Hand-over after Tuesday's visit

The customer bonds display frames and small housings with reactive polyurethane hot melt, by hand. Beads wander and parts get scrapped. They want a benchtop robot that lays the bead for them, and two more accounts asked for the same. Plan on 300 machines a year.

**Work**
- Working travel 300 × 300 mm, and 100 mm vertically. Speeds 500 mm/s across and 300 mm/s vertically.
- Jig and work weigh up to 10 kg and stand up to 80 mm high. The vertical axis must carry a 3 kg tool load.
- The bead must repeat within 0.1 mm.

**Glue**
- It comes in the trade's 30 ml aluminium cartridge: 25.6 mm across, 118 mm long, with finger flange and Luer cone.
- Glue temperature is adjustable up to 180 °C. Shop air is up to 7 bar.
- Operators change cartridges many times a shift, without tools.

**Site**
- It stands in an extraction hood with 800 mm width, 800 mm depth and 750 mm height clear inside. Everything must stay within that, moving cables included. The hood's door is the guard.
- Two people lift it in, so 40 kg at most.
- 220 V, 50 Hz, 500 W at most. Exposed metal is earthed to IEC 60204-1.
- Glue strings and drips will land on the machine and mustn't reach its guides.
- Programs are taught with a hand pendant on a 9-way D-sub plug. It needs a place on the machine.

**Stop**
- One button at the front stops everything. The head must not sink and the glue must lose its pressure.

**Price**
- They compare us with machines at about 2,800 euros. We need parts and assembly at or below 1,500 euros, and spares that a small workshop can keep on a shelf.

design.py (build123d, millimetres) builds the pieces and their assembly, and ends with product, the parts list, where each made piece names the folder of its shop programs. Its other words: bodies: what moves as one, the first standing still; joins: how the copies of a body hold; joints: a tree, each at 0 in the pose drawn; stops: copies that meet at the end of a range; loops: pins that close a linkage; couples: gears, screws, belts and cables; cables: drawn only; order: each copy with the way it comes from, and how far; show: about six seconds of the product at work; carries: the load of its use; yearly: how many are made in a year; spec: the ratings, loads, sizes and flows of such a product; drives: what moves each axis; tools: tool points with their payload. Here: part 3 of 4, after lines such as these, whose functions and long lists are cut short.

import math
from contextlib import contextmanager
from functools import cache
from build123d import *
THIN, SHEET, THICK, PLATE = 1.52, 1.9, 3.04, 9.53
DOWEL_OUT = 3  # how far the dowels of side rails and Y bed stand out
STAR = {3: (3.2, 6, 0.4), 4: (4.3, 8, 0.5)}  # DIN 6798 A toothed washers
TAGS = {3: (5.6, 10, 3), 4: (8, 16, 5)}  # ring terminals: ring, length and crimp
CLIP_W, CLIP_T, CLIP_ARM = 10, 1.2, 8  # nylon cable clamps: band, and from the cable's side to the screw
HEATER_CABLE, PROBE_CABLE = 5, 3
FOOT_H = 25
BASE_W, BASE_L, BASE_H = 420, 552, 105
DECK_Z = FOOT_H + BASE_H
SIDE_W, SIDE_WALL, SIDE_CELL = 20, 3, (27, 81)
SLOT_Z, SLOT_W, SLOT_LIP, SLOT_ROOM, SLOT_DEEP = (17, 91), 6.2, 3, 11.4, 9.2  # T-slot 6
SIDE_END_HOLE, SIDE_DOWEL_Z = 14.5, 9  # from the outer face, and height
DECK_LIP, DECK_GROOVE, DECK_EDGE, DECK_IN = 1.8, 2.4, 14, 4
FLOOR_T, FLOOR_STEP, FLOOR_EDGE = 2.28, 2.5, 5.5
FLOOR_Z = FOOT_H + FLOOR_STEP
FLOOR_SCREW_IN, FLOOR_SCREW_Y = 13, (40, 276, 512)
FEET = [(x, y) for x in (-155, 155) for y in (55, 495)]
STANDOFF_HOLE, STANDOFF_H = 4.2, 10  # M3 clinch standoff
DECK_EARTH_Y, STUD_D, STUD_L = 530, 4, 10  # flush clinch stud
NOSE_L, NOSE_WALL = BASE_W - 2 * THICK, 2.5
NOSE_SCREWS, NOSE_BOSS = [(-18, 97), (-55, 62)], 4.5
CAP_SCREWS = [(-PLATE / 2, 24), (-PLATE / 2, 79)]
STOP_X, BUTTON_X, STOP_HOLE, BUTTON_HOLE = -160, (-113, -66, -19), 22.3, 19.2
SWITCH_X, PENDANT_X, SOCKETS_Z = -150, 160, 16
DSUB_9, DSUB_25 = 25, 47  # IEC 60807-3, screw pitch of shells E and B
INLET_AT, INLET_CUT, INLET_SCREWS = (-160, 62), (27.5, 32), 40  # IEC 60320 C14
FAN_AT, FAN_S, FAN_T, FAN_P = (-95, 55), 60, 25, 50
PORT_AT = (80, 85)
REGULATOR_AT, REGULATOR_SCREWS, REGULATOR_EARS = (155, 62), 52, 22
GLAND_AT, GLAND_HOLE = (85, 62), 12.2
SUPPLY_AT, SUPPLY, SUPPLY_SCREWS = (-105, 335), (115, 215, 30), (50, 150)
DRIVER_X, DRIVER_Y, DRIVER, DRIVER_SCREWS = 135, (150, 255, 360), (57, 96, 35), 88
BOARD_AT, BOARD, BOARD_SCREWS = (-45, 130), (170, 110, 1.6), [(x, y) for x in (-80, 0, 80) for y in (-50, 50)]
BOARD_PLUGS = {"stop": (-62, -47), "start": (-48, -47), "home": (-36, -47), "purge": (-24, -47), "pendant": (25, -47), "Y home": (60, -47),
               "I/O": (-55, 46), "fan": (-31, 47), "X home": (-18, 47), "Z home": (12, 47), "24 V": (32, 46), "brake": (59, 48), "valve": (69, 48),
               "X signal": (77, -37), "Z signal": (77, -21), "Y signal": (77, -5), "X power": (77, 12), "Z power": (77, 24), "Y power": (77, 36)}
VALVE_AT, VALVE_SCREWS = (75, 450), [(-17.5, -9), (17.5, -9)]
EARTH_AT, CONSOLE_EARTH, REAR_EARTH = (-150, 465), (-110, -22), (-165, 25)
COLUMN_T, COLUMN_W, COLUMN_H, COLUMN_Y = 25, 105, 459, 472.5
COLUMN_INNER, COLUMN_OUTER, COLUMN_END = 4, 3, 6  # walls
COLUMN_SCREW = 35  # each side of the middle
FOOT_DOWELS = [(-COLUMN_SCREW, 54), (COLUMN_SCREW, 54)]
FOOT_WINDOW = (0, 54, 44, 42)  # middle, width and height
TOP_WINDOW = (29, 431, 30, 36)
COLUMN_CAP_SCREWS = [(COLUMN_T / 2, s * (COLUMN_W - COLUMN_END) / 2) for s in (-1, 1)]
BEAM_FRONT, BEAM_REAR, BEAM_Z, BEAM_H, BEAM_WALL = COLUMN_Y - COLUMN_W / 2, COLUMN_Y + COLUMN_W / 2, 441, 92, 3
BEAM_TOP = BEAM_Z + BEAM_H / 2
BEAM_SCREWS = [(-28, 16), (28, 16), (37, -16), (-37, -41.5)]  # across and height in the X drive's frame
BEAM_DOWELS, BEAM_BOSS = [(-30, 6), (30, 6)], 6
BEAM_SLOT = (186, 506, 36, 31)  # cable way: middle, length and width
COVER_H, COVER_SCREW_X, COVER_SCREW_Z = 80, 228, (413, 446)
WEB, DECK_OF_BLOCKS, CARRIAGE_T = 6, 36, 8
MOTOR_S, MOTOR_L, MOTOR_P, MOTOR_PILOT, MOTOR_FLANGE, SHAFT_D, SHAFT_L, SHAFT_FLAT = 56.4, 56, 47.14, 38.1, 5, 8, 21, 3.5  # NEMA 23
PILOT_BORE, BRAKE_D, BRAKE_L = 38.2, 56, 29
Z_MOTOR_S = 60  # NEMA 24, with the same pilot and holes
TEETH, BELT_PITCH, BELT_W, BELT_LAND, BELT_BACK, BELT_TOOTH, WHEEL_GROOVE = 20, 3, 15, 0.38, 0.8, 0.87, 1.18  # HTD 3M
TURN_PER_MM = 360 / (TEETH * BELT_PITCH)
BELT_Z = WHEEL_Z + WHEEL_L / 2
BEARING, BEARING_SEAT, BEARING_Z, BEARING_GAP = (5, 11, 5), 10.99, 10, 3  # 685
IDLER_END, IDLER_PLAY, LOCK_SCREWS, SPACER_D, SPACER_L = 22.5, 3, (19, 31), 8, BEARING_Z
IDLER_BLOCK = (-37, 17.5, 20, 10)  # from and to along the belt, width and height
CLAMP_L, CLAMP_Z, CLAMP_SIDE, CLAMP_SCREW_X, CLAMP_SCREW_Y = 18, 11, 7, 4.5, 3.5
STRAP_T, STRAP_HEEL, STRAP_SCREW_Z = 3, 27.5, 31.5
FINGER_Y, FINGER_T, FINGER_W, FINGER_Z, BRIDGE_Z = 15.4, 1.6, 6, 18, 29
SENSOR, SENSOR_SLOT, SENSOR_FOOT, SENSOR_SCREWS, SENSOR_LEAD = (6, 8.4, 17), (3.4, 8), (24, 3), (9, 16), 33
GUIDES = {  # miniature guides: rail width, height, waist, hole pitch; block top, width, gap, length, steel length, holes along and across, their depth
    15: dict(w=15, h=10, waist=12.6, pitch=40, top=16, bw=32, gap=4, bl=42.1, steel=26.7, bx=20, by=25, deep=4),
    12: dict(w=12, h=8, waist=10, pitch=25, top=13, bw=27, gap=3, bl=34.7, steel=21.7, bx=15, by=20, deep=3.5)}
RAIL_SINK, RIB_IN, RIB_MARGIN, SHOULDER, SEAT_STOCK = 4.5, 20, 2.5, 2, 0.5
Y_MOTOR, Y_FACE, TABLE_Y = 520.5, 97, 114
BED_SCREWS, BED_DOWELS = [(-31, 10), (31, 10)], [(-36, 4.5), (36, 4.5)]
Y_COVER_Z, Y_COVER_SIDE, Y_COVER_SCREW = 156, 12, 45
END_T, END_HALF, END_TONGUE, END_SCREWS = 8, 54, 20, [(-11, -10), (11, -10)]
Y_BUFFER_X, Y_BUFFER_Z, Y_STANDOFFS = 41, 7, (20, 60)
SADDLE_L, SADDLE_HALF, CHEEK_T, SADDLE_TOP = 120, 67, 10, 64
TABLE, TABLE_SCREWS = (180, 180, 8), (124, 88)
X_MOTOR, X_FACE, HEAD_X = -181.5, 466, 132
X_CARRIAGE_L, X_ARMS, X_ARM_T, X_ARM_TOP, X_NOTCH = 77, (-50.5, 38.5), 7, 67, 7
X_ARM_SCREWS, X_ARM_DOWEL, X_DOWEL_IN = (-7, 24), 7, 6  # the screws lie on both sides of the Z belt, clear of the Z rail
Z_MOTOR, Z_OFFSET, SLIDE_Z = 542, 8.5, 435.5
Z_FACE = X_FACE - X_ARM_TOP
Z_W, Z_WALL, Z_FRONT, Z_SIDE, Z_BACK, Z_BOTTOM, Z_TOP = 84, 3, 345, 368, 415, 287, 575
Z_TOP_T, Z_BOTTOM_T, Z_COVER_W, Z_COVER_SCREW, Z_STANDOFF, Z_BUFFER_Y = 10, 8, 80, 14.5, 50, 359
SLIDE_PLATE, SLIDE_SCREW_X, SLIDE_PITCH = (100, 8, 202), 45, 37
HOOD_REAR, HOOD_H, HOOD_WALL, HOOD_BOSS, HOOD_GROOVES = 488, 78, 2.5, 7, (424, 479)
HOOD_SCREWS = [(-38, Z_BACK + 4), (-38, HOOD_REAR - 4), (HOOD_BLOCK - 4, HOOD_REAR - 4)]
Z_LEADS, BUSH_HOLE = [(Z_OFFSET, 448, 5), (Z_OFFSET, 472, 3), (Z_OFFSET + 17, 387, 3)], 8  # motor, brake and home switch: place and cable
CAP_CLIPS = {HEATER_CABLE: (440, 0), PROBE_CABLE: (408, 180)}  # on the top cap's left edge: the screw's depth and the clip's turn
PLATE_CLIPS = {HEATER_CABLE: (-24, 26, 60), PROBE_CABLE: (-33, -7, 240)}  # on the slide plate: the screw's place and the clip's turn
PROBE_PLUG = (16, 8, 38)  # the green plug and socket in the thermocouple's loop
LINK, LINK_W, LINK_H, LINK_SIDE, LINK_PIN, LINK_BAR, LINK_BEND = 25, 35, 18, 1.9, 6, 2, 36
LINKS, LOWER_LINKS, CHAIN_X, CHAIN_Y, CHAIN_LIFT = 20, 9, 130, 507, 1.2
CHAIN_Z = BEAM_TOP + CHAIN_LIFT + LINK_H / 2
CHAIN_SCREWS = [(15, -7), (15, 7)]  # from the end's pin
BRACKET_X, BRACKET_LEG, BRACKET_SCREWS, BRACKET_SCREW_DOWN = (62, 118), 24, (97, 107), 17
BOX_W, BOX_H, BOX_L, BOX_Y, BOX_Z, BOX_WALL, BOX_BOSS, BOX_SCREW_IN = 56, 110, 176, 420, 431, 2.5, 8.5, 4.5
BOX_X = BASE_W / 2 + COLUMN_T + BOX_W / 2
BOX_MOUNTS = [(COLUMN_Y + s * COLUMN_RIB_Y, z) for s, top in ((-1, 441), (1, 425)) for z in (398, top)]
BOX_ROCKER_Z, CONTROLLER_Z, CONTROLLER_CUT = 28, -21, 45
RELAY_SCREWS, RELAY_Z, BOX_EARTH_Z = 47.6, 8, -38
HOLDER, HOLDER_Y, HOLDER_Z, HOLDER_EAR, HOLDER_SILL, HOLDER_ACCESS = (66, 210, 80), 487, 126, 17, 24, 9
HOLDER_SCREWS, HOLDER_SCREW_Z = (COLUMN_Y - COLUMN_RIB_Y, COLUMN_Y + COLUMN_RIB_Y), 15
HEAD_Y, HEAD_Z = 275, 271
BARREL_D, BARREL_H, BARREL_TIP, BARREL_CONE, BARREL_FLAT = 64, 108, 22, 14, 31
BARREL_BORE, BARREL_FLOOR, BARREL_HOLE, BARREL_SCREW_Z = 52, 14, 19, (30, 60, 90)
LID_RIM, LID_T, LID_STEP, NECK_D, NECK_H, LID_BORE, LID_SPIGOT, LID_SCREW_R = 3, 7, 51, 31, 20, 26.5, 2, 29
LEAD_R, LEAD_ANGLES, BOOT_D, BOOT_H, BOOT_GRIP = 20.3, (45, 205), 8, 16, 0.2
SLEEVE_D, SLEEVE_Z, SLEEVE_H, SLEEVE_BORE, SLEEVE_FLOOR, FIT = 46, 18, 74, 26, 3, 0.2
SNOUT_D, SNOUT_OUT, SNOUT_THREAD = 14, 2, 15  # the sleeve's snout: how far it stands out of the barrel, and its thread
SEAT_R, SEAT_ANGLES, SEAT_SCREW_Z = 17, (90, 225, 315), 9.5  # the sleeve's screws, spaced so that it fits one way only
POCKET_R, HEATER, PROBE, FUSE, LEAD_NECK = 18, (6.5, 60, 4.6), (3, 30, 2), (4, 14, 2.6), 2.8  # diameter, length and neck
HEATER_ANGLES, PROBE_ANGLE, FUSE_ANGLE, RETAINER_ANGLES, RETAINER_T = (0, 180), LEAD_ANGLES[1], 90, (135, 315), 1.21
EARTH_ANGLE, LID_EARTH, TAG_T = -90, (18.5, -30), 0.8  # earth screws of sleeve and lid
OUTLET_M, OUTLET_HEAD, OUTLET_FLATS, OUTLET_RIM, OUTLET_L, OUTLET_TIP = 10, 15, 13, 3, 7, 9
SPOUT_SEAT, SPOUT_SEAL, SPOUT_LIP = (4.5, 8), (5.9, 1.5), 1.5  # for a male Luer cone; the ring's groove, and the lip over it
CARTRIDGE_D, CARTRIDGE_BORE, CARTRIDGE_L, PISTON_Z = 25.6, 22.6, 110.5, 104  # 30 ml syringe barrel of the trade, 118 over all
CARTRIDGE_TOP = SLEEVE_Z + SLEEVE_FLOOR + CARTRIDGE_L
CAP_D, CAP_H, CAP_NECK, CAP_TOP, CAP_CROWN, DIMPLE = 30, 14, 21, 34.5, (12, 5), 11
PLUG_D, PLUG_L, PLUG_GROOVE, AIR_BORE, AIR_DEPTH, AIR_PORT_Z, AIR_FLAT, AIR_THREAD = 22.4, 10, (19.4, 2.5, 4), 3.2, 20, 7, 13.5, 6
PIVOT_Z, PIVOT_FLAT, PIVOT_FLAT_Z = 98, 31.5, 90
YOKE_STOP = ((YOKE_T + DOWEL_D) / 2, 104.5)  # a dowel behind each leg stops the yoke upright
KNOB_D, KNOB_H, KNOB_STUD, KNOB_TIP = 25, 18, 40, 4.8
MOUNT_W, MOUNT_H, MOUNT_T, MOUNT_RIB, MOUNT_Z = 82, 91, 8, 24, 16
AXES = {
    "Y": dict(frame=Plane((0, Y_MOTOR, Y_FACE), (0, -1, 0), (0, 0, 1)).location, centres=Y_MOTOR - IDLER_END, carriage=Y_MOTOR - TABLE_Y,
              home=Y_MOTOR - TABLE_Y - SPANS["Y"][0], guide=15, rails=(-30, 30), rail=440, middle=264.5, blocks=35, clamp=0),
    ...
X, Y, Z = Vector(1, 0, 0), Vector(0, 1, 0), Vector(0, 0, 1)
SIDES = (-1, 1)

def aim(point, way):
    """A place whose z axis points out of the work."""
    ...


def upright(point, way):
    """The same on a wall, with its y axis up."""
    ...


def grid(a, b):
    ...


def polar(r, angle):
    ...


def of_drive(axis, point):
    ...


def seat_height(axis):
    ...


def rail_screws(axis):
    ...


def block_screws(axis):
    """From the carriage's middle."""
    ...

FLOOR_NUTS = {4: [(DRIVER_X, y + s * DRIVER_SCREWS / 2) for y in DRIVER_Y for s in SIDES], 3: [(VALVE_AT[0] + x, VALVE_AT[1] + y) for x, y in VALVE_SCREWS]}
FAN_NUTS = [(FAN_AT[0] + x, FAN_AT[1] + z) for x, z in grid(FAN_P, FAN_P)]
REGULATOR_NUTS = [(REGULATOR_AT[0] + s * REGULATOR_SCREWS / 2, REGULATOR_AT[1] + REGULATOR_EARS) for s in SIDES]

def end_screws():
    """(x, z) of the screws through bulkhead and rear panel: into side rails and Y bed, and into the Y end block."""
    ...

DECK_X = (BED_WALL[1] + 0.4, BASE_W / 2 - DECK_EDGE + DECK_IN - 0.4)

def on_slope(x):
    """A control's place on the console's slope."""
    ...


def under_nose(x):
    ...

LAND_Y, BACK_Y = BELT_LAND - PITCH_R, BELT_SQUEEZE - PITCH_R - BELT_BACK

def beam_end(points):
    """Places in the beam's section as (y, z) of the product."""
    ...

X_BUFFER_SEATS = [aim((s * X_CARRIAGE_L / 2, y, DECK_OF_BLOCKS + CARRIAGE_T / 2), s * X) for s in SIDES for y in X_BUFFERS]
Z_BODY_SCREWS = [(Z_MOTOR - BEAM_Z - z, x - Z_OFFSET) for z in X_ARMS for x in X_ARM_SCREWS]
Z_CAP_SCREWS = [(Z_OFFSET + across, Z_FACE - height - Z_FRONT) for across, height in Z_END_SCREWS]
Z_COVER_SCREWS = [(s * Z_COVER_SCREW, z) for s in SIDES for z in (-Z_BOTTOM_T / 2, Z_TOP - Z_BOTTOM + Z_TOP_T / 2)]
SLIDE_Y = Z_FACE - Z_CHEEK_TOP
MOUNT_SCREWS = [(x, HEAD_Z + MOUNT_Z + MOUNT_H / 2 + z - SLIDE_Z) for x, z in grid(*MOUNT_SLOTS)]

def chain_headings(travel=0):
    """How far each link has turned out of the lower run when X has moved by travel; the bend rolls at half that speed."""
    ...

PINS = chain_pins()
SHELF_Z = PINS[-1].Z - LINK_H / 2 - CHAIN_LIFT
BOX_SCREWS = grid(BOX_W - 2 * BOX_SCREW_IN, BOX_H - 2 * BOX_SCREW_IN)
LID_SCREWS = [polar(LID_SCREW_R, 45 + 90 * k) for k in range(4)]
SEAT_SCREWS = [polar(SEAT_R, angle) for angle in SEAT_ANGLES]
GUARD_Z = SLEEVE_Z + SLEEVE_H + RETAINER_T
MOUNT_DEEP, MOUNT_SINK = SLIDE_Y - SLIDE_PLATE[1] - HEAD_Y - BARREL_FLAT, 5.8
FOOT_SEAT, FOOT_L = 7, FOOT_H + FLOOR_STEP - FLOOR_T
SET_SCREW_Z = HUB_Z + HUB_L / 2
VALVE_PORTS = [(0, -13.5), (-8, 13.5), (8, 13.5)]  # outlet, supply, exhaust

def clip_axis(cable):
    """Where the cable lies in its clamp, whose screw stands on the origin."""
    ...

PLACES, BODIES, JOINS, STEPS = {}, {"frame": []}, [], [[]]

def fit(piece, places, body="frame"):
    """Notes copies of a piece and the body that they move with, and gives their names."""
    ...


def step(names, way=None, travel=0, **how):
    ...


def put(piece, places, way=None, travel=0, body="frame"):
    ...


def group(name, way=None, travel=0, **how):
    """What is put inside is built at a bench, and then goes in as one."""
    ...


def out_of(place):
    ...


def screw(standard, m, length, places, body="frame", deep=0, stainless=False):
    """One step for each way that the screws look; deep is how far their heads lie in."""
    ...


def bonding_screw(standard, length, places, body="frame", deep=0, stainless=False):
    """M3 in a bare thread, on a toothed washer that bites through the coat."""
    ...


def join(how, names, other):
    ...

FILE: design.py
def fit_drive(axis, fixed):
    """Rails, home switch, motor and idler on one axis profile."""
    a, g, seat = AXES[axis], GUIDES[AXES[axis]["guide"]], seat_height(axis)
    frame, centres = a["frame"], a["centres"]
    at = lambda x, y, z: frame * Pos(x, y, z)
    up = out_of(frame)
    rotor, idler = f"{axis} rotor", f"{axis} idler"
    put(f"{axis} rail", [at(a["middle"], y, seat) for y in a["rails"]], up, 40, fixed)
    screw("ISO4762", 3, 10, [at(x, y, seat + g["h"] - RAIL_SINK) for x, y in rail_screws(axis)], fixed, 20)
    put("Home switch", at(a["home"], FINGER_Y, WEB), up, 50, fixed)
    screw("ISO7380", 3, 8, [at(a["home"] + x, FINGER_Y, WEB + SENSOR_FOOT[1]) for x in SENSOR_SCREWS], fixed, 35)
    with group(f"{axis} motor", -up, 100):
        step(fit("Brake motor" if axis == "Z" else "Motor", frame, fixed) + fit("Brake motor rotor" if axis == "Z" else "Motor rotor", frame, rotor))
        put("Pulley", frame, up, 30, rotor)
        screw("ISO4026", 4, 4, [frame * aim(way * (r + 4) + Z * SET_SCREW_Z, way) for way, r in ((Y, SHAFT_FLAT), (X, SHAFT_D / 2))], rotor)
    screw("ISO4762", 4, 12, [frame * aim((x, y, -MOTOR_FLANGE), -Z) for x, y in grid(MOTOR_P, MOTOR_P)], fixed, 75)
    put("Idler block", at(centres, 0, 0), -up, 75, fixed)
    screw("ISO7380", 4, 12, [at(centres - x, 0, WEB) for x in LOCK_SCREWS], fixed, 35)
    put("Spacer sleeve", at(centres, 0, 0), up, 50, fixed)
    with group(f"{axis} idler wheel", up, 50):
        wheel, = put("Idler", at(centres, 0, 0) * Rot(0, 0, centres % BELT_PITCH * TURN_PER_MM), body=idler)
        for z, way in ((BEARING_Z, -up), (BEARING_Z + BEARING[2] + BEARING_GAP, up)):
            outer = fit("Bearing outer ring", at(centres, 0, z), idler)
            step(outer + fit("Bearing inner ring", at(centres, 0, z), fixed), way, 20)
            join("press", outer, wheel)
            if z == BEARING_Z:
                put("Bearing spacer", at(centres, 0, z + BEARING[2]), up, 20, fixed)
    screw("ISO4762", 5, 30, [at(centres, 0, BEARING_Z + 2 * BEARING[2] + BEARING_GAP)], fixed, 20)


def fit_carriage(axis, fixed, moving):
    """Guide blocks, belt and carriage."""
    a = AXES[axis]
    frame, size = a["frame"], a["guide"]
    along, up = Plane(frame).x_dir, out_of(frame)
    for s in SIDES:
        x = a["carriage"] + s * a["blocks"]
        put(f"Guide block {size}", [frame * Pos(x, y, seat_height(axis)) for y in a["rails"]], along, a["centres"] + IDLER_END + GUIDES[size]["bl"] - x, moving)
    middle = frame * Pos(a["carriage"], 0, 0)
    clamp = middle * Pos(a["clamp"], 0, 0)
    step(fit(f"{axis} belt", frame * Pos(0, 0, BELT_Z), fixed), in_place="wound")
    with group(f"{axis} belt clamp", up, 50):  # it is screwed tight on the belt before that is laid over its pulleys; here it follows the belt
        put("Belt clamp", clamp, body=moving)
        put("Belt strap", clamp, -Plane(frame).y_dir, 10, moving)
        screw("ISO10642", 3, 10, [clamp * aim((s * CLAMP_SCREW_X, BACK_Y - STRAP_T, STRAP_SCREW_Z), -Y) for s in SIDES], moving)
    put("Saddle" if axis == "Y" else f"{axis} carriage", middle, up, 50, moving)
    heads = DECK_OF_BLOCKS + CARRIAGE_T - 3
    screw("ISO4762", 3, 8, [middle * Pos(x, y, heads) for x, y in block_screws(axis)], moving, 25)
    screw("ISO4762", 3, 10, [clamp * Pos(s * CLAMP_SCREW_X, CLAMP_SCREW_Y, heads) for s in SIDES], moving, 25)


def fit_buffer(place, wall, standoff, screw_size, body="frame"):
    """A rubber buffer on a standoff, which is screwed through a wall; place lies on the wall's inner face."""
    put(f"Standoff M4x{standoff}", place, out_of(place), 10, body)
    screw(*screw_size, [place * aim((0, 0, -wall), -Z)], body, 6)
    put("Buffer", place * Pos(0, 0, standoff), out_of(place), 10, body)


def fit_earth_tag(place, away):
    """A toothed washer on masked metal, a tag and a nut, over the stud at place."""
    for piece, height in (("Toothed washer M4", 0), ("Earth tag", STAR[4][2]), ("Nut M4", STAR[4][2] + TAG_T)):
        step(fit(piece, place * Pos(0, 0, height)), path=[list(out_of(place) * 10), list(away)])
    return (place * Pos(0.75 * TAGS[4][1], 0, STAR[4][2] + TAGS[4][2])).position


def fit_earth_stud(place, wall, away):
    """A screw of its own from outside; place lies on the wall's inner face."""
    screw("ISO7380", 4, 10, [place * aim((0, 0, -wall), -Z)], deep=25)
    return fit_earth_tag(place, away)


def fit_head_earth(place):
    """A screw of its own through a tag and a toothed washer."""
    for piece, height in (("Toothed washer M3", 0), ("Head earth tag", STAR[3][2])):
        put(piece, place * Pos(0, 0, height), out_of(place), 10, "slide")
    screw("ISO7380", 3, 6, [place * Pos(0, 0, STAR[3][2] + TAG_T)], "slide")
    return (place * Pos(0.75 * TAGS[3][1], 0, STAR[3][2] + TAGS[3][2])).position


def fit_clip(cable, place, body):
    """Gives two points on the cable's line through the clip, 20 before and behind it."""
    put(f"Cable clamp {cable}", place, out_of(place), 10, body)
    screw("ISO7380", 4, 10, [place * Pos(0, 0, 2 * CLIP_T)], body)
    x, z = clip_axis(cable)
    return sorted(((place * Pos(x, s * 20, z)).position for s in SIDES), key=lambda point: -point.Z)


def fit_jack_posts(socket, pitch, wall):
    put("Jack post", [socket * Pos(s * pitch / 2, 0, wall) for s in SIDES], out_of(socket), 25)


def fit_end_dowels(places, profile):
    """(x, z) at both ends of a side rail or of the Y bed."""
    for y, way in ((-DOWEL_OUT, -Y), (BASE_L + DOWEL_OUT, Y)):
        join("press", put("Dowel", [aim((x, y, z), -way) for x, z in places], way, 12), profile)


def fit_rocker(place, panel):
    housing = fit("Rocker switch", place)
    step(housing + fit("Rocker", place), out_of(place), 35)
    join("snap", housing, panel)


# The floor and its electrics
UNDER_FLOOR = FLOOR_Z - FLOOR_T
BOARD_Z = UNDER_FLOOR + STANDOFF_H
VALVE = Pos(*VALVE_AT, FLOOR_Z)
VALVE_FACES = [VALVE * aim((x, y, 9), Y * math.copysign(1, y)) for x, y in VALVE_PORTS]
floor, = put("Floor plate", Pos(0, 0, FLOOR_Z))
join("press", put("Clinch nut M6", [Pos(x, y, FLOOR_Z) for x, y in FEET], Z, 10), floor)
join("press", put("Clinch standoff", [Pos(BOARD_AT[0] + x, BOARD_AT[1] + y, UNDER_FLOOR) for x, y in BOARD_SCREWS], -Z, 15), floor)
for m, places in FLOOR_NUTS.items():
    join("press", put(f"Clinch nut M{m}", [aim((x, y, UNDER_FLOOR), -Z) for x, y in places], -Z, 10), floor)
FLOOR_TAG = fit_earth_stud(Pos(*EARTH_AT, FLOOR_Z), FLOOR_T, Z * 10)
put("Foot", [Pos(x, y, UNDER_FLOOR) for x, y in FEET], -Z, 10)
screw("ISO4762", 6, 16, [aim((x, y, UNDER_FLOOR - FOOT_SEAT), -Z) for x, y in FEET], deep=20)
put("Power supply", Pos(*SUPPLY_AT, FLOOR_Z), Z, 20)
screw("ISO7380", 4, 6, [aim((SUPPLY_AT[0] + x, SUPPLY_AT[1] + y, UNDER_FLOOR), -Z) for x, y in grid(*SUPPLY_SCREWS)], deep=25)
for y in DRIVER_Y:
    step(fit("Stepper driver", Pos(DRIVER_X, y, FLOOR_Z)) + fit("Driver plugs", Pos(DRIVER_X, y, FLOOR_Z)), Z, 40)
screw("ISO7380", 4, 8, [Pos(x, y, FLOOR_Z + 3) for x, y in FLOOR_NUTS[4]], deep=35)
put("Motion board", Pos(*BOARD_AT, BOARD_Z), Z, 40)
screw("ISO7380", 3, 6, [Pos(BOARD_AT[0] + x, BOARD_AT[1] + y, BOARD_Z + BOARD[2]) for x, y in BOARD_SCREWS], deep=30)
with group("valve", Z, 40):
    put("Air valve", VALVE)
    for piece, place in zip(("Fitting G1/8 for 4", "Fitting G1/8 for 6", "Silencer"), VALVE_FACES):
        put(piece, place, out_of(place), 12)
screw("ISO4762", 3, 22, [VALVE * Pos(x, y, 18) for x, y in VALVE_SCREWS], deep=15)

# The base's frame and the Y axis
HAND = {-1: "Left", 1: "Right"}
COLUMN_FOOT = [(COLUMN_Y + s * COLUMN_SCREW, FOOT_H + z) for s in SIDES for z in SLOT_Z]
SIDE_SCREWS, BED_END_SCREWS, BLOCK_SCREWS = [[(x, FOOT_H + z) for x, z in places] for places in end_screws()]
for side in SIDES:
    side_profile, = put(f"{HAND[side]} side rail", Pos(side * BASE_W / 2, 0, FOOT_H), Z, 50)
    for y in sorted({y for y, z in COLUMN_FOOT}):
        put("Slot nut", [upright((side * (BASE_W / 2 - SLOT_LIP), y, FOOT_H + z), side * X) for z in SLOT_Z], Y, BASE_L + 15 - y)
    fit_end_dowels([(side * (BASE_W / 2 - SIDE_END_HOLE), FOOT_H + SIDE_DOWEL_Z)], side_profile)
join("press", put("Base grommet", upright((BASE_W / 2 - SIDE_W, COLUMN_Y + FOOT_WINDOW[0], FOOT_H + FOOT_WINDOW[1]), -X), -X, 25), side_profile)
screw("ISO7380", 4, 10, [aim((s * (BASE_W / 2 - FLOOR_SCREW_IN), y, UNDER_FLOOR), -Z) for s in SIDES for y in FLOOR_SCREW_Y], deep=25)
put("Bulkhead", Pos(0, 0, FOOT_H), -Y, 20)
screw("ISO7380", 5, 20, [aim((x, -PLATE, z), -Y) for x, z in SIDE_SCREWS])
with group("Y axis", path=[list(Y * 5), list(Z * 120)]):
    bed, = put("Y bed", AXES["Y"]["frame"])
    fit_drive("Y", "frame")
    fit_carriage("Y", "frame", "table")
    fit_end_dowels([(x, Y_FACE + z) for x, z in BED_DOWELS], bed)
screw("ISO7380", 5, 20, [aim((x, -PLATE, z), -Y) for x, z in BED_END_SCREWS])
screw("ISO4762", 4, 20, [aim((0, -PLATE, Y_FACE - IDLER_BLOCK[3] / 2), -Y)])
for face, way, standoff in ((END_T, Y, Y_STANDOFFS[0]), (BASE_L - END_T, -Y, Y_STANDOFFS[1])):
    with group(f"Y end with standoffs {standoff}", Z, 60):
        put("Y end block", Pos(0, face - way.Y * END_T / 2, DECK_Z))
        for s in SIDES:
            fit_buffer(upright((s * Y_BUFFER_X, face, DECK_Z + Y_BUFFER_Z), way), END_T, standoff, ("ISO7380", 4, 16))
screw("ISO7380", 4, 16, [aim((x, -PLATE, z), -Y) for x, z in BLOCK_SCREWS])
DECK_TAGS = []
for side in SIDES:
    under_deck = Pos(side * sum(DECK_X) / 2, 0, DECK_Z - DECK_LIP - DECK_GROOVE)
    stud = under_deck * Pos(0, DECK_EARTH_Y) * Rot(180, 0, 90)
    with group(f"{HAND[side].lower()} deck", Y, BASE_L + 10):
        deck, = put("Deck", under_deck * Pos(0, BASE_L / 2))
        join("press", put("Clinch stud", stud * Pos(0, 0, -SHEET), Z, 15), deck)
        DECK_TAGS.append(fit_earth_tag(stud, Z * -5))

# The rear panel
REAR_Y = BASE_L + THICK
outside_rear = lambda x, z: upright((x, REAR_Y, FOOT_H + z), Y)
INLET, PORT, FAN = outside_rear(*INLET_AT), outside_rear(*PORT_AT) * Pos(0, 0, -THICK), upright((FAN_AT[0], BASE_L, FOOT_H + FAN_AT[1]), -Y)
REGULATOR = Pos(REGULATOR_AT[0], REAR_Y, FOOT_H + REGULATOR_AT[1])
with group("rear panel", Y, 60):
    panel, = put("Rear panel", Pos(0, BASE_L, FOOT_H))
    for places, y, way in ((FAN_NUTS, REAR_Y, Y), (REGULATOR_NUTS, BASE_L, -Y)):
        join("press", put("Clinch nut M4", [aim((x, y, FOOT_H + z), way) for x, z in places], way, 10), panel)
    REAR_TAG = fit_earth_stud(upright((REAR_EARTH[0], BASE_L, FOOT_H + REAR_EARTH[1]), -Y), THICK, Y * -5)
    put("Mains inlet", INLET, Y, 55)
    screw("ISO10642", 3, 8, [INLET * Pos(s * INLET_SCREWS / 2, 0, 3) for s in SIDES])
    put("Fan", FAN, -Y, 50)
    screw("ISO7380", 4, 30, [FAN * Pos(x, y, FAN_T) for x, y in grid(FAN_P, FAN_P)], deep=20)
    put("I/O socket", PORT, -Y, 50)
    fit_jack_posts(PORT, DSUB_25, THICK)
    put("Gland", upright((GLAND_AT[0], BASE_L, FOOT_H + GLAND_AT[1]), -Y), -Y, 50)
    put("Gland nut", outside_rear(*GLAND_AT), Y, 12)
screw("ISO7380", 5, 12, [aim((x, REAR_Y, z), Y) for x, z in SIDE_SCREWS + BED_END_SCREWS])
screw("ISO7380", 4, 10, [aim((x, REAR_Y, z), Y) for x, z in BLOCK_SCREWS])
with group("regulator", Y, 20):
    put("Filter regulator", REGULATOR)
    for s in SIDES:
        put("Fitting G1/8 for 6", REGULATOR * aim((s * 20, 22, 0), s * X), s * X, 20)
screw("ISO7380", 4, 8, [REGULATOR * aim((s * REGULATOR_SCREWS / 2, 2, REGULATOR_EARS), Y) for s in SIDES], deep=65)

# Cover, table and console
TABLE_Z = Y_FACE + SADDLE_TOP
CONSOLE = Pos(0, 0, FOOT_H)
STOP, BUTTONS = CONSOLE * on_slope(STOP_X), [CONSOLE * on_slope(x) for x in BUTTON_X]
MAINS_SWITCH, PENDANT = CONSOLE * under_nose(SWITCH_X), CONSOLE * under_nose(PENDANT_X) * Pos(0, 0, -NOSE_WALL)
put("Y cover", Pos(0, BASE_L / 2, Y_COVER_Z), Z, 30)
screw("ISO7380", 3, 6, [Pos(x, BASE_L / 2 + y, Y_COVER_Z) for x, y in grid(2 * Y_COVER_SCREW, BASE_L - END_T)])
put("Table", Pos(0, TABLE_Y, TABLE_Z), Z, 20, "table")
screw("ISO4762", 5, 12, [Pos(x, TABLE_Y + y, TABLE_Z + TABLE[2] - 5) for x, y in grid(*TABLE_SCREWS)], "table", 5, stainless=True)
with group("console", -Y, 30):
    console, = put("Console", CONSOLE)
    CONSOLE_TAG = fit_earth_stud(CONSOLE * Pos(*CONSOLE_EARTH, NOSE_WALL), NOSE_WALL, Y * 40)
    step(fit("Stop button", STOP) + fit("Stop head", STOP), out_of(STOP), 30)
    put("Stop nut", STOP * Pos(0, 0, -NOSE_WALL - 3), -out_of(STOP), 25)
    put("Stop contacts", STOP, -out_of(STOP), 30)
    put("Push button", BUTTONS, out_of(STOP), 45)
    put("Button nut", [place * Pos(0, 0, -NOSE_WALL - 3) for place in BUTTONS], -out_of(STOP), 50)
    fit_rocker(MAINS_SWITCH, console)
    put("Pendant socket", PENDANT, Y, 60)
    fit_jack_posts(PENDANT, DSUB_9, NOSE_WALL)
for side in SIDES:
    put(f"{HAND[side]} console cap", Pos(side * NOSE_L / 2, 0, FOOT_H), side * X, 15)
    screw("ISO10642", 3, 10, [aim((side * BASE_W / 2, y, FOOT_H + z), side * X) for y, z in NOSE_SCREWS + CAP_SCREWS])


# The bridge and the X axis
def fit_column(side):
    inner = lambda places, way: [aim((side * (BASE_W / 2 + COLUMN_INNER), y, z), way * side * X) for y, z in places]
    with group(f"{HAND[side].lower()} column", side * X, 40):
        post, = put(f"{HAND[side]} column", Pos(side * BASE_W / 2, COLUMN_Y, FOOT_H))
        join("press", put("Dowel", inner([(COLUMN_Y + y, FOOT_H + z) for y, z in FOOT_DOWELS] + beam_end(BEAM_DOWELS), -1), -side * X, 12), post)
    screw("ISO4762", 6, 12, inner(COLUMN_FOOT, 1), deep=COLUMN_T)
    return inner

BEAM_BOTTOM = BEAM_Z - BEAM_H / 2
on_left = fit_column(-1)
with group("X axis", X, 40):
    beam, = put("Beam", AXES["X"]["frame"])
    join("press", put("Beam grommet", Pos(*BEAM_SLOT[:2], BEAM_TOP), Z, 10), beam)
    fit_drive("X", "frame")
    fit_carriage("X", "frame", "head carriage")
    join("press", put("Dowel", [aim((HEAD_X + X_ARM_DOWEL, Z_FACE + X_DOWEL_IN, BEAM_Z + z), -Y) for z in X_ARMS], -Y, 12, "head carriage"), "X carriage-1")
    for seat in X_BUFFER_SEATS:
        place = PLACES["X carriage"][0] * seat
        put("Buffer", place, out_of(place), 12, "head carriage")
screw("ISO4762", 5, 16, on_left(beam_end(BEAM_SCREWS), 1), deep=COLUMN_T)
on_right = fit_column(1)
screw("ISO4762", 5, 16, on_right(beam_end(BEAM_SCREWS), 1), deep=COLUMN_T)
screw("ISO4762", 4, 16, on_right([(X_FACE + IDLER_BLOCK[3] / 2, BEAM_Z)], 1), deep=COLUMN_T)
put("Column cap", [Pos(s * (BASE_W + COLUMN_T) / 2, COLUMN_Y, FOOT_H + COLUMN_H) for s in SIDES], Z, 15)
screw("ISO7380", 3, 10, [Pos(s * (BASE_W / 2 + x), COLUMN_Y + y, FOOT_H + COLUMN_H + THICK) for s in SIDES for x, y in COLUMN_CAP_SCREWS])
for piece, y, face, way in (("Beam front cover", BEAM_FRONT, BEAM_FRONT - THICK, -Y), ("Beam rear cover", BEAM_REAR + THIN, BEAM_REAR + THIN, Y)):
    put(piece, Pos(0, y, BEAM_BOTTOM), way, 30)
    screw("ISO7380", 4, 10, [aim((s * COVER_SCREW_X, face, z), way) for s in SIDES for z in COVER_SCREW_Z])

# The Z unit
CARRIED = "head carriage"
Z_TOP_CAP, Z_BOTTOM_CAP = Pos(HEAD_X, Z_FRONT, Z_TOP), Pos(HEAD_X, Z_FRONT, Z_BOTTOM)
with group("Z drive", -Y, 120):
    put("Z body", AXES["Z"]["frame"], body=CARRIED)
    fit_drive("Z", CARRIED)
screw("ISO4762", 4, 16, [AXES["Z"]["frame"] * Pos(x, y, WEB) for x, y in Z_BODY_SCREWS], CARRIED, 30)
fit_carriage("Z", CARRIED, "slide")
with group("Z top cap", Z, 80):
    top_cap, = put("Z top cap", Z_TOP_CAP, body=CARRIED)
    for x, y, d in Z_LEADS:
        join("press", put(f"Lead bush {d}", Pos(HEAD_X + x, y, Z_TOP + Z_TOP_T), Z, 15, CARRIED), top_cap)
    fit_buffer(Z_TOP_CAP * aim((0, Z_BUFFER_Y - Z_FRONT, 0), -Z), 4.5, Z_STANDOFF, ("ISO4762", 4, 12), CARRIED)
with group("Z bottom cap", -Z, 30):
    put("Z bottom cap", Z_BOTTOM_CAP, body=CARRIED)
    put("Buffer", Z_BOTTOM_CAP * Pos(0, Z_BUFFER_Y - Z_FRONT), Z, 12, CARRIED)
screw("ISO4762", 4, 12, [cap * aim((x, y, way * 4.5), way * Z) for cap, way in ((Z_TOP_CAP, 1), (Z_BOTTOM_CAP, -1)) for x, y in Z_CAP_SCREWS], CARRIED, 6)
screw("ISO4762", 4, 20, [Z_BOTTOM_CAP * aim((Z_OFFSET, Z_FACE + IDLER_BLOCK[3] / 2 - Z_FRONT, -Z_BOTTOM_T), -Z)], CARRIED)
put("Motor hood", Pos(HEAD_X, Z_BACK, Z_TOP), Y, 120, CARRIED)
screw("ISO10642", 3, 16, [Pos(HEAD_X + x, y, Z_TOP + Z_TOP_T) for x, y in HOOD_SCREWS], CARRIED)
put("Z cover", Z_BOTTOM_CAP, -Y, 20, CARRIED)
screw("ISO10642", 3, 10, [Z_BOTTOM_CAP * aim((x, -THICK, z), -Y) for x, z in Z_COVER_SCREWS], CARRIED)
AT_CAP = {cable: fit_clip(cable, upright((HEAD_X - Z_W / 2, y, Z_TOP + Z_TOP_T / 2), -X) * Rot(0, 0, 180 + turn), CARRIED) for cable, (y, turn) in CAP_CLIPS.items()}

# The head, on its slide plate
HEAD, PLATE_AT = Pos(HEAD_X, HEAD_Y, HEAD_Z), Pos(HEAD_X, SLIDE_Y, SLIDE_Z)
SLEEVE_TOP, CAP = HEAD * Pos(0, 0, SLEEVE_Z + SLEEVE_H), HEAD * Pos(0, 0, CARTRIDGE_TOP)
MOUNT_Y = SLIDE_Y - SLIDE_PLATE[1]
KNOB_Z = CARTRIDGE_TOP + CAP_TOP - (DIMPLE - KNOB_TIP) / 2 + KNOB_STUD
in_pocket = lambda *angles: [SLEEVE_TOP * Pos(*polar(POCKET_R, angle)) for angle in angles]
put("Slide plate", PLATE_AT, -Y, 15, "slide")
screw("ISO4762", 4, 12, [PLATE_AT * aim((s * SLIDE_SCREW_X, -4, k * SLIDE_PITCH), -Y) for k in (-1, 0, 1) for s in SIDES], "slide", 5)
AT_PLATE = {cable: fit_clip(cable, PLATE_AT * upright((x, -SLIDE_PLATE[1], z), -Y) * Rot(0, 0, turn), "slide") for cable, (x, z, turn) in PLATE_CLIPS.items()}
with group("head", -Y, 30):
    barrel, = put("Barrel", HEAD, body="slide")
    YOKE_STOPS = [put("Dowel", HEAD * aim((s * BARREL_BORE / 2, *YOKE_STOP), s * X), s * X, 12, "slide")[0] for s in SIDES]
    join("press", YOKE_STOPS, barrel)
    with group("sleeve", Z, 125):
        put("Heated sleeve", HEAD * Pos(0, 0, SLEEVE_Z), body="slide")
        put("Insulator", HEAD * Pos(0, 0, BARREL_FLOOR), -Z, 25, "slide")
        put("Cartridge heater", in_pocket(*HEATER_ANGLES), Z, 70, "slide")
        put("Thermal fuse", in_pocket(FUSE_ANGLE), Z, 20, "slide")
        with group("retainer", Z, 40):
            put("Heater retainer", SLEEVE_TOP, body="slide")
            put("Thermocouple", in_pocket(PROBE_ANGLE), Vector(polar(1, PROBE_ANGLE)), 10, "slide")  # it and the fuse sit in heat paste, which isn't drawn
        screw("ISO7380", 3, 6, [place * Pos(0, 0, RETAINER_T) for place in in_pocket(*RETAINER_ANGLES)], "slide")
        SLEEVE_TAG = fit_head_earth(in_pocket(EARTH_ANGLE)[0] * Pos(0, 0, RETAINER_T) * Rot(0, 0, EARTH_ANGLE - 90))
        put("Felt sleeve", HEAD * Pos(0, 0, BARREL_FLOOR), Z, 95, "slide")
    bonding_screw("ISO4762", 16, [HEAD * aim((x, y, SEAT_SCREW_Z), -Z) for x, y in SEAT_SCREWS], "slide", 15, stainless=True)
    with group("outlet", -Z, 30):
        put("Outlet", HEAD * Pos(0, 0, -SNOUT_OUT), body="slide")
        put("Spout ring", HEAD * Pos(0, 0, SLEEVE_Z + SLEEVE_FLOOR - SPOUT_LIP - SPOUT_SEAL[1] / 2), Z, 10, "slide")
    put("Nozzle", HEAD * Pos(0, 0, -SNOUT_OUT - OUTLET_L), -Z, 12, "slide")
    put("Lead guard", HEAD * Pos(0, 0, GUARD_Z), Z, 20, "slide")
    with group("lid", Z, 15):
        lid, = put("Barrel lid", HEAD * Pos(0, 0, BARREL_H), body="slide")
        LID_TAG = fit_head_earth(HEAD * Pos(*polar(*LID_EARTH), BARREL_H - LID_SPIGOT) * Rot(0, 0, LID_EARTH[1] + 90) * Rot(180, 0, 0))
        for piece, angle in zip(("Lead boot", "Probe boot"), LEAD_ANGLES):
            join("press", put(piece, HEAD * Pos(*polar(LEAD_R, angle), BARREL_H + LID_T), Z, 25, "slide"), lid)
    bonding_screw("ISO7380", 10, [HEAD * Pos(x, y, BARREL_H + LID_RIM) for x, y in LID_SCREWS], "slide", 20)
    cartridge = HEAD * Pos(0, 0, SLEEVE_Z + SLEEVE_FLOOR)
    step(fit("Glue cartridge", cartridge, "slide") + fit("Cartridge piston", HEAD * Pos(0, 0, PISTON_Z), "slide"), Z, 125)
    with group("air cap", Z, 20):
        put("Air cap", CAP, body="slide")
        join("press", put("Cap grip", CAP * Pos(0, 0, CAP_H), Z, 25, "slide"), "Air cap-1")
        put("Cap ring", CAP * Pos(0, 0, -PLUG_GROOVE[2] - PLUG_GROOVE[1] / 2), -Z, 10, "slide")
        put("Fitting M5 for 4", CAP * aim((0, AIR_FLAT, AIR_PORT_Z), Y), Y, 10, "slide")
    put("Yoke", HEAD * Pos(0, 0, PIVOT_Z), Z, 80, "yoke")
    for s in SIDES:
        pivot = HEAD * aim((s * PIVOT_FLAT, 0, PIVOT_Z), s * X)
        put("Spacer sleeve", pivot, s * X, 20, "slide")
        screw("ISO7380", 5, 16, [pivot * Pos(0, 0, SPACER_L)], "slide", stainless=True)
    put("Clamp knob", HEAD * Pos(0, 0, KNOB_Z), Z, 30, "knob")
    put("Head bracket", Pos(HEAD_X, MOUNT_Y, HEAD_Z + MOUNT_Z + MOUNT_H / 2), Y, 15, "slide")
    screw("ISO4762", 4, 25, [aim((HEAD_X, MOUNT_Y - MOUNT_SINK, HEAD_Z + z), Y) for z in BARREL_SCREW_Z], "slide", 15)
washers = [PLATE_AT * aim((x, -SLIDE_PLATE[1] - MOUNT_T, z), -Y) for x, z in MOUNT_SCREWS]
step(fit("Washer", washers, "slide"), -Y, 15)
screw("ISO4762", 4, 16, [place * Pos(0, 0, 0.8) for place in washers], "slide")
PROBE_LOOP = Vector(-72, 388, 602), Vector(-86, 352, 520)
PROBE_JOINT = aim(sum(PROBE_LOOP, Vector()) / 2, PROBE_LOOP[0] - PROBE_LOOP[1])
put("Probe plug", PROBE_JOINT, -X, 20, CARRIED)  # it hangs in its leads, and is listed with the carriage

# The cable chain; each link is a body
HEADINGS = chain_headings()
LINK_PLACES = [Pos(pin) * Rot(0, 0, 180) * Rot(0, -heading, 0) for pin, heading in zip(PINS, HEADINGS)]
CHAIN_ENDS = Pos(PINS[0] + X * LINK) * Rot(0, 0, 180), Pos(PINS[-1])
LINK_BODIES = [f"link {k + 1}" for k in range(LINKS)]
put("Chain bracket", Pos(BRACKET_X[0], HOOD_REAR, SHELF_Z), Y, 50, CARRIED)
screw("ISO7380", 3, 8, [aim((x, HOOD_REAR + SHEET, SHELF_Z - BRACKET_SCREW_DOWN), Y) for x in BRACKET_SCREWS], CARRIED, 40)
for piece, place, pin, body, length in (("Chain fixed end", CHAIN_ENDS[0], PINS[0], "frame", 8), ("Chain moving end", CHAIN_ENDS[1], PINS[-1], CARRIED, 10)):
    put(piece, place, Y, 45, body)
    screw("ISO10642", 3, length, [Pos(pin + Vector(u, v, LINK_BAR - LINK_H / 2)) for u, v in CHAIN_SCREWS], body, 20)
put("Lock nut M3", [aim((PINS[-1].X + u, CHAIN_Y + v, SHELF_Z - SHEET), -Z) for u, v in CHAIN_SCREWS], -Z, 25, CARRIED)
links = [fit("Chain link", place, body)[0] for place, body in zip(LINK_PLACES, LINK_BODIES)]
for every_other in (links[::2], links[1::2]):
    step(every_other, in_place="opened")  # the chain is sold whole, and its eyes spring over the end pieces' pins

# The side box and the holder
BOX, COLUMN_FACE = Pos(BOX_X, BOX_Y, BOX_Z), BASE_W / 2 + COLUMN_T
BOX_FRONT, BOX_REAR = upright((BOX_X, BOX_Y - SHEET, BOX_Z), -Y), upright((BOX_X, BOX_Y + BOX_L + SHEET, BOX_Z), Y)
HEAT_SWITCH, CONTROLLER, RELAY = BOX_FRONT * Pos(0, BOX_ROCKER_Z), BOX_FRONT * Pos(0, CONTROLLER_Z), upright((BOX_X, BOX_Y + BOX_L, BOX_Z + RELAY_Z), -Y)
box_base, = put("Box base", BOX, X, 20)
screw("ISO7380", 4, 8, [aim((COLUMN_FACE + BOX_WALL, y, z), X) for y, z in BOX_MOUNTS], deep=25)
join("press", put("Box grommet", upright((COLUMN_FACE + BOX_WALL, COLUMN_Y + TOP_WINDOW[0], FOOT_H + TOP_WINDOW[1]), X), X, 40), box_base)
put("Box lid", BOX, X, 20)
with group("box front", -Y, 100):
    front, = put("Box front", BOX_FRONT)
    fit_rocker(HEAT_SWITCH, front)
    controller = fit("Temperature controller", CONTROLLER)
    step(controller + fit("Set display", CONTROLLER) + fit("Actual display", CONTROLLER), -Y, 95)
    join("clamp", put("Controller clamp", CONTROLLER, Y, 90), controller[0])
with group("box rear", Y, 35):
    rear, = put("Box rear", BOX_REAR)
    join("press", put("Clinch nut M4", [BOX_REAR * Pos(0, RELAY_Z + s * RELAY_SCREWS / 2) for s in SIDES], Y, 10), rear)
    BOX_TAG = fit_earth_stud(RELAY * Pos(0, BOX_EARTH_Z - RELAY_Z), SHEET, Y * -10)
    put("Heater relay", RELAY, -Y, 10)
    screw("ISO7380", 4, 8, [RELAY * Pos(0, s * RELAY_SCREWS / 2, 3) for s in SIDES], deep=20)
for plate in (BOX_FRONT, BOX_REAR):
    bonding_screw("ISO7380", 8, [plate * Pos(x, y) for x, y in BOX_SCREWS])
put("Holder", Pos(COLUMN_FACE, HOLDER_Y, HOLDER_Z), X, 20)
screw("ISO7380", 4, 8, [aim((COLUMN_FACE + SHEET, y, HOLDER_Z + HOLDER_SCREW_Z), X) for y in HOLDER_SCREWS], deep=HOLDER[0])


# ---- Cables and tubes ----

CABLES = []
BLACK, GREY, HOT, LIVE, NEUTRAL, EARTH = "black rubber", "grey plastic", "black silicone", "brown plastic", "blue plastic", "#9ab520 plastic"
AIR = "white plastic"  # PTFE tube


def run(d, corners, body="frame"):
    """Straight stretches between corners (x, y, z) or (x, y, z, radius), bent round three diameters or more. A name changes the body."""
    marks = []
    for corner in corners:
        if isinstance(corner, str):
            body = corner
        else:
            values = tuple(corner)
            marks.append((body, Vector(values[:3]), values[3] if len(values) > 3 else 3.3 * d))
    ways = [(b[1] - a[1]).normalized() for a, b in zip(marks, marks[1:])]
    points = [(*marks[0][:2], ways[0])]
    for (body, corner, r), before, after in zip(marks[1:], ways, ways[1:]):
        reach = r * math.tan(math.radians(before.get_angle(after)) / 2)
        points += [(body, corner - before * reach, before), (body, corner + after * reach, after)] if reach > 0.3 else [(body, corner, after)]
    return [*points, (*marks[-1][:2], ways[-1])]


def cable(d, finish, *runs):
    CABLES.append({"d": d, "finish": finish, "through": [[body, [round(v, 2) for v in point], [round(v, 4) for v in way]] for points in runs for body, point, way in points]})


def wire(d, finish, *corners, body="frame"):
    cable(d, finish, run(d, corners, body))


def on(place, x=0, y=0, z=0):
    return (place * Pos(x, y, z)).position


def rise(point, height):
    """Straight up from a terminal."""
    return [tuple(point), (*tuple(point)[:2], height)]


def fall(point, height):
    return rise(point, height)[::-1]


def plug(name, aside=0):
    x, y = BOARD_PLUGS[name]
    return BOARD_AT[0] + x + aside, BOARD_AT[1] + y, BOARD_Z + BOARD[2]


def supply_terminal(k, behind=0):
    """From the left: live, neutral, earth, three of 0 V and three of 24 V."""
    return SUPPLY_AT[0] + 9.5 * (k - 4), SUPPLY_AT[1] - SUPPLY[1] / 2 + 5 + behind, FLOOR_Z + 18


def driver_terminal(axis, along):
    return DRIVER_X - DRIVER[0] / 2 - 6, DRIVER_Y["XZY".index(axis)] + along, FLOOR_Z + 20


def up_the_column(lane, height, x, y, z):
    """Along the base's right side, through the window in lane, and up to the corner (x, y, z)."""
    beside, low = 172 - 0.9 * (lane - 457), 70
    return [(beside, 412, height), (beside, lane, low), (COLUMN_RUN, lane, low), (COLUMN_RUN, lane, 160), (x, y, 370), (x, y, z)]


def to_home_switch(axis):
    home = AXES[axis]["home"] + SENSOR_LEAD
    return [of_drive(axis, (home + x, FINGER_Y, z)) for x, z in ((6, -4.5), (-6, 7.5), (-12, 7.5))]


def through_chain(d, finish, lane, before, after):
    """Up through the beam's slot, along the chain in its lane, and on from the moving end."""
    # Ties hold it to both end pieces; they aren't drawn
    y = CHAIN_Y + lane
    first = run(d, [*before, (BEAM_SLOT[0], y - 1, TOP_RUN), (BEAM_SLOT[0], y, CHAIN_Z), (CHAIN_X + LINK / 2, y, CHAIN_Z)])
    links = [(body, on(place, LINK / 2, -lane), Plane(place).x_dir) for body, place in zip(LINK_BODIES, LINK_PLACES)]
    cable(d, finish, first, links, run(d, [(PINS[-1].X + LINK / 2, y, PINS[-1].Z), *[(p[0], y, p[1]) if len(tuple(p)) == 2 else p for p in after]], CARRIED))


COLUMN_RUN, TOP_RUN, UPPER_RUN = 225, 461, PINS[-1].Z
WINDOW_Y = COLUMN_Y + TOP_WINDOW[0]

# Mains
for finish, pin, pole, lane, terminal in ((LIVE, -7, 5.5, -172, 0), (NEUTRAL, 7, -5.5, -177, 1)):
    tab, out = on(MAINS_SWITCH, 0, pole, -25), on(MAINS_SWITCH, 10, pole, -25)
    wire(2.4, finish, on(INLET, pin, 0, -47), on(INLET, pin, 0, -75), (lane, 440, 72), (lane, 70, 72), tab + Y * 40, tab)
    wire(2.4, finish, out, out + Y * 45, (-150 + 4 * terminal, 70, 64), *fall(supply_terminal(terminal), 64))
wire(2.4, EARTH, on(INLET, 0, 10, -47), on(INLET, 0, 10, -67), *fall(FLOOR_TAG - X * 2, 70))
wire(2.4, EARTH, *rise(FLOOR_TAG + X * 2, 66), *fall(supply_terminal(2), 66))
wire(2.4, EARTH, *rise(CONSOLE_TAG, 52), (-140, 40, 56), (-168, 210, 68), *fall(FLOOR_TAG, 68))
wire(2.4, EARTH, *rise(FLOOR_TAG, 46), (-140, 500, 46), REAR_TAG + Vector(-2, -20, 0), REAR_TAG - X * 2)
wire(2.4, EARTH, REAR_TAG + X * 2, REAR_TAG + Vector(2, -25, 0), (-140, 490, 62), *fall(DECK_TAGS[0] - Y * 2, 95))
wire(2.4, EARTH, *rise(DECK_TAGS[0] + Y * 2, 100), (-60, 478, 62), (100, 478, 62), *fall(DECK_TAGS[1], 100))

# Three cores from the supply's terminals to the side box's switch and earth stud
sheath = Vector(supply_terminal(1, 7)) + Z * 18, Vector(BOX_X + 2, 474, 450)
wire(6, GREY, *rise(sheath[0], 88), *up_the_column(488, 88, COLUMN_RUN - 1, WINDOW_Y + 4, 450), (sheath[1].X, WINDOW_Y + 4, 450), sheath[1])
for terminal, finish in ((1, NEUTRAL), (2, EARTH)):
    wire(2.2, finish, *rise(supply_terminal(terminal, 7), FLOOR_Z + 24), sheath[0])
# The live core goes by way of the stop button's second contact, which cuts the heaters
to_stop = Vector(-158, 222, 56)
wire(2.2, LIVE, *rise(supply_terminal(0, 7), 54.5), to_stop)
wire(2.2, LIVE, to_stop, (-150, 243, 61), sheath[0])
wire(5.5, GREY, to_stop, (-175, 170, 44), (-175, 40, 44), on(STOP, 0, -5, -72), on(STOP, 0, -5, -47))
for finish, pole in ((LIVE, 5.5), (NEUTRAL, -5.5)):
    wire(2.2, finish, sheath[1], on(HEAT_SWITCH, 0, pole, -35), on(HEAT_SWITCH, 0, pole, -25))
wire(2.2, EARTH, sheath[1], sheath[1] + Vector(8, -20, -6), (BOX_X + 21, 470, 437), (BOX_X + 21, 535, 437), BOX_TAG + Vector(2, -25, 0), BOX_TAG + X * 2)

# 24 V and signals in the base
for finish, terminal, aside in (("red plastic", 6, 2), ("black plastic", 4, -2)):
    wire(2.8, finish, *rise(supply_terminal(terminal), 62), *fall(plug("24 V", aside), 62))
for k, axis in enumerate("XZY"):
    wire(4, GREY, *rise(plug(f"{axis} signal"), 64 + 5 * k), *fall(driver_terminal(axis, -21.5), 64 + 5 * k))
    wire(4.5, BLACK, *rise(plug(f"{axis} power"), 66 + 5 * k), *fall(driver_terminal(axis, 31.7), 66 + 5 * k))
wire(5, BLACK, *rise(driver_terminal("Y", 16.4), 70), (10, 410, 70), (0, 450, 49), (0, Y_MOTOR - MOTOR_S / 2, 49))
wire(3, GREY, *rise(plug("Y home"), 58), (FINGER_Y, 58, 68), (FINGER_Y, 58, 83.5), *to_home_switch("Y")[1:])
wire(4, BLACK, on(STOP, 0, 5, -47), on(STOP, 0, 5, -64), (-150, 35, 60), *fall(plug("stop"), 60))
for place, name, gate in zip(BUTTONS, ("start", "home", "purge"), (-108, -76, -70)):
    wire(3, GREY, on(place, 0, 0, -30), on(place, 0, 0, -42), *[(gate, -16, 72)] * (name == "purge"), (gate, 20, 62), *fall(plug(name), 56))
wire(4, GREY, on(PENDANT, 0, 0, -10), on(PENDANT, 0, 0, -62), (100, 50, 62), *fall(plug("pendant"), 62))
wire(6, GREY, on(PORT, 0, 0, -10), on(PORT, 0, 0, -42), (70, 465, 78), *fall(plug("I/O"), 78))
wire(3, BLACK, on(FAN, 27, 15, FAN_T), on(FAN, 27, 15, 50), (-80, 440, 70), *fall(plug("fan"), 70))
wire(3.5, BLACK, *rise(on(VALVE, 48, -24, 20), 66), (40, 400, 62), *fall(plug("valve"), 62))
wire(6, "blue plastic", on(REGULATOR, -22, 22), on(REGULATOR, GLAND_AT[0] - REGULATOR_AT[0], 22), (GLAND_AT[0], 519, FOOT_H + GLAND_AT[1]), on(VALVE_FACES[1], z=33), on(VALVE_FACES[1], z=2))

# To the X drive
wire(5, BLACK, *rise(driver_terminal("X", 16.4), 96), (150, 215, 96), *up_the_column(462, 96, 219.5, 493, 452), (100, 493, 452), (-100, 514, BEAM_Z), (X_MOTOR + MOTOR_S / 2, 514, BEAM_Z))
wire(3, GREY, *rise(plug("X home"), 82), *up_the_column(457, 82, 218, 499, 450), (150, 499, 450), of_drive("X", (130, FINGER_Y, -4.5)), *to_home_switch("X"))

# Through the chain to the Z drive
motor_hole, brake_hole, switch_hole = [(HEAD_X + x, y) for x, y, d in Z_LEADS]
through_chain(5, BLACK, -10.7, [*rise(driver_terminal("Z", 16.4), 90), (140, 315, 90), *up_the_column(467.5, 90, COLUMN_RUN, WINDOW_Y - 10.7, TOP_RUN)],
              [(90, UPPER_RUN), (112, 608), *fall((*motor_hole, Z_MOTOR + Z_MOTOR_S / 2), 608)])
through_chain(3, BLACK, -6.3, [*rise(plug("brake"), 86), *up_the_column(472.5, 86, COLUMN_RUN, WINDOW_Y - 6.3, TOP_RUN)],
              [(100, UPPER_RUN), (122, 598), *fall((*brake_hole, Z_MOTOR + BRAKE_D / 2), 598)])
through_chain(3, BLACK, -2.9, [*rise(plug("Z home"), 82), *up_the_column(476.5, 82, COLUMN_RUN, WINDOW_Y - 2.9, TOP_RUN)],
              [(110, UPPER_RUN), (132, 593), (switch_hole[0], 470, 602), *fall((*switch_hole, Z_MOTOR - AXES["Z"]["home"] + SENSOR[0] / 2), 602)])

# The side box
controller_terminal = lambda side, row, out=0: on(CONTROLLER, side * 17.5, 15.5 - 6.2 * row, -80 - out)
relay_terminal = lambda side, end, out=0: on(RELAY, side * 13, end * 24, 17 + out)
for finish, pole, row, height, out in ((LIVE, 5.5, 0, 445, 22), (NEUTRAL, -5.5, 1, 439, 30)):
    wire(2.2, finish, on(HEAT_SWITCH, 10, pole, -25), on(HEAT_SWITCH, 10, pole, -42), (BOX_X + 17.5, 480, height), fall(controller_terminal(1, row, out), height)[0],
         controller_terminal(1, row, out), controller_terminal(1, row))
wire(2.2, LIVE, on(HEAT_SWITCH, 10, 7.5, -25), (BOX_X + 10, 500, 472), relay_terminal(1, 1, 20), relay_terminal(1, 1))
for finish, row, side in (("red plastic", 4, 1), ("black plastic", 5, -1)):
    wire(1.8, finish, controller_terminal(1, row), controller_terminal(1, row, 30), relay_terminal(side, -1, 20), relay_terminal(side, -1))

# Through the chain and by free loops to the head
in_head = lambda r, angle, z: on(HEAD, *polar(r, angle), z)
POCKET_Z = SLEEVE_Z + SLEEVE_H + LEAD_NECK
heater_sheath = relay_terminal(-1, 1, 28)
wire(1.8, LIVE, relay_terminal(-1, 1), heater_sheath)
wire(1.8, NEUTRAL, on(HEAT_SWITCH, 10, -7.5, -25), (BOX_X + 10, 490, 442), (BOX_X + 8, 565, 456), (BOX_X - 13, 568, 463), heater_sheath)
wire(1.8, EARTH, BOX_TAG - X * 2, BOX_TAG + Vector(-2, -28, 0), (BOX_X - 13, 566, 463), heater_sheath)
# Clamps hold both ends of each loop, so that no pull reaches the leads in the barrel
through_chain(HEATER_CABLE, HOT, 1.5, [heater_sheath, (BOX_X - 13, WINDOW_Y + 1.5, TOP_RUN + 2)],
              [(148, UPPER_RUN), (140, 476, 606), *fall(AT_CAP[HEATER_CABLE][1] - Z * 20, 618), (45, 430, 540, 30), (-25, 408, 566, 60), (-62, 386, 606, 17), (-72, 350, 546, 40),
               "slide", (10, 324, 503, 200), *AT_PLATE[HEATER_CABLE], in_head(LEAD_R, LEAD_ANGLES[0], 156), in_head(LEAD_R, LEAD_ANGLES[0], BARREL_H - LID_SPIGOT - 1.5)])
through_chain(PROBE_CABLE, HOT, 5.9, [controller_terminal(-1, 2), controller_terminal(-1, 2, 30), fall(controller_terminal(-1, 2, 30), TOP_RUN)[0], (BOX_X - 17.5, WINDOW_Y + 5.9, TOP_RUN)],
              [(152, UPPER_RUN), (145, 480, 602), *fall(AT_CAP[PROBE_CABLE][1] - Z * 26, 611), (42, 424, 535, 30), (-26, 410, 560, 60), (*PROBE_LOOP[0], 12), on(PROBE_JOINT, z=PROBE_PLUG[2] / 2 - 4)])
wire(PROBE_CABLE, HOT, on(PROBE_JOINT, z=4 - PROBE_PLUG[2] / 2), (*PROBE_LOOP[1], 25), "slide", (9, 326, 486, 200), *AT_PLATE[PROBE_CABLE], (113, 296, 428),
     in_head(LEAD_R, LEAD_ANGLES[1], 152), in_head(LEAD_R, LEAD_ANGLES[1], 104), in_head(POCKET_R, PROBE_ANGLE, 97), in_head(POCKET_R, PROBE_ANGLE, POCKET_Z), body=CARRIED)
air_port = CAP * aim((0, AIR_FLAT, AIR_PORT_Z), Y)
through_chain(4, AIR, 9.8, [on(VALVE_FACES[0], z=2), *rise(on(VALVE_FACES[0], z=35), 76), *up_the_column(481, 76, COLUMN_RUN, WINDOW_Y + 9.8, TOP_RUN)],
              [(186, UPPER_RUN), (186, 452, 585), (280, 452, 642, 16), (256, 380, 515, 100), "slide", (238, 330, 463, 60), (200, 316, 422, 60), on(air_port, z=31) + X * 35, on(air_port, z=31), on(air_port, z=2)])
# Silicone leads round the guard: live through the thermal fuse to both heaters, neutral back, earth to the lid's screw and on to the sleeve's
from_boot = lambda z: rise(in_head(LEAD_R, LEAD_ANGLES[0], BARREL_H - LID_SPIGOT - 1.5), HEAD_Z + z)
round_guard = lambda start, end, r, z: [in_head(r, angle, z) for angle in range(start, end, 30 if end > start else -30)[1:]]
for finish, start, end, r, z in ((LIVE, 45, FUSE_ANGLE, 20, 99.5), (LIVE, FUSE_ANGLE, 0, 17, 99), (LIVE, FUSE_ANGLE, 180, 17, 99), (NEUTRAL, 45, 0, 21, 99.5), (NEUTRAL, 45, 180, 21, 100.5)):
    first = from_boot(z) if start == LEAD_ANGLES[0] else rise(in_head(POCKET_R, start, POCKET_Z), HEAD_Z + z)
    wire(1.2, finish.replace("plastic", "silicone"), *first, *round_guard(start, end, r, z), *fall(in_head(POCKET_R, end, POCKET_Z), HEAD_Z + z), body="slide")
HOT_EARTH = EARTH.replace("plastic", "silicone")
wire(1.2, HOT_EARTH, *from_boot(100.5), in_head(19, 15, 100.5), LID_TAG, body="slide")
wire(1.2, HOT_EARTH, LID_TAG, in_head(20, -25, 100), *round_guard(-25, -100, 19, 100), SLEEVE_TAG, body="slide")


# ---- The product ----

SILVER, GOLD = "#c6c7cb aluminium", "#c4952c aluminium"  # anodised
PROFILE, BAR, SHEET_ALLOY = "aluminium 6063-T6", "aluminium 6061-T6", "aluminium 5052-H32"
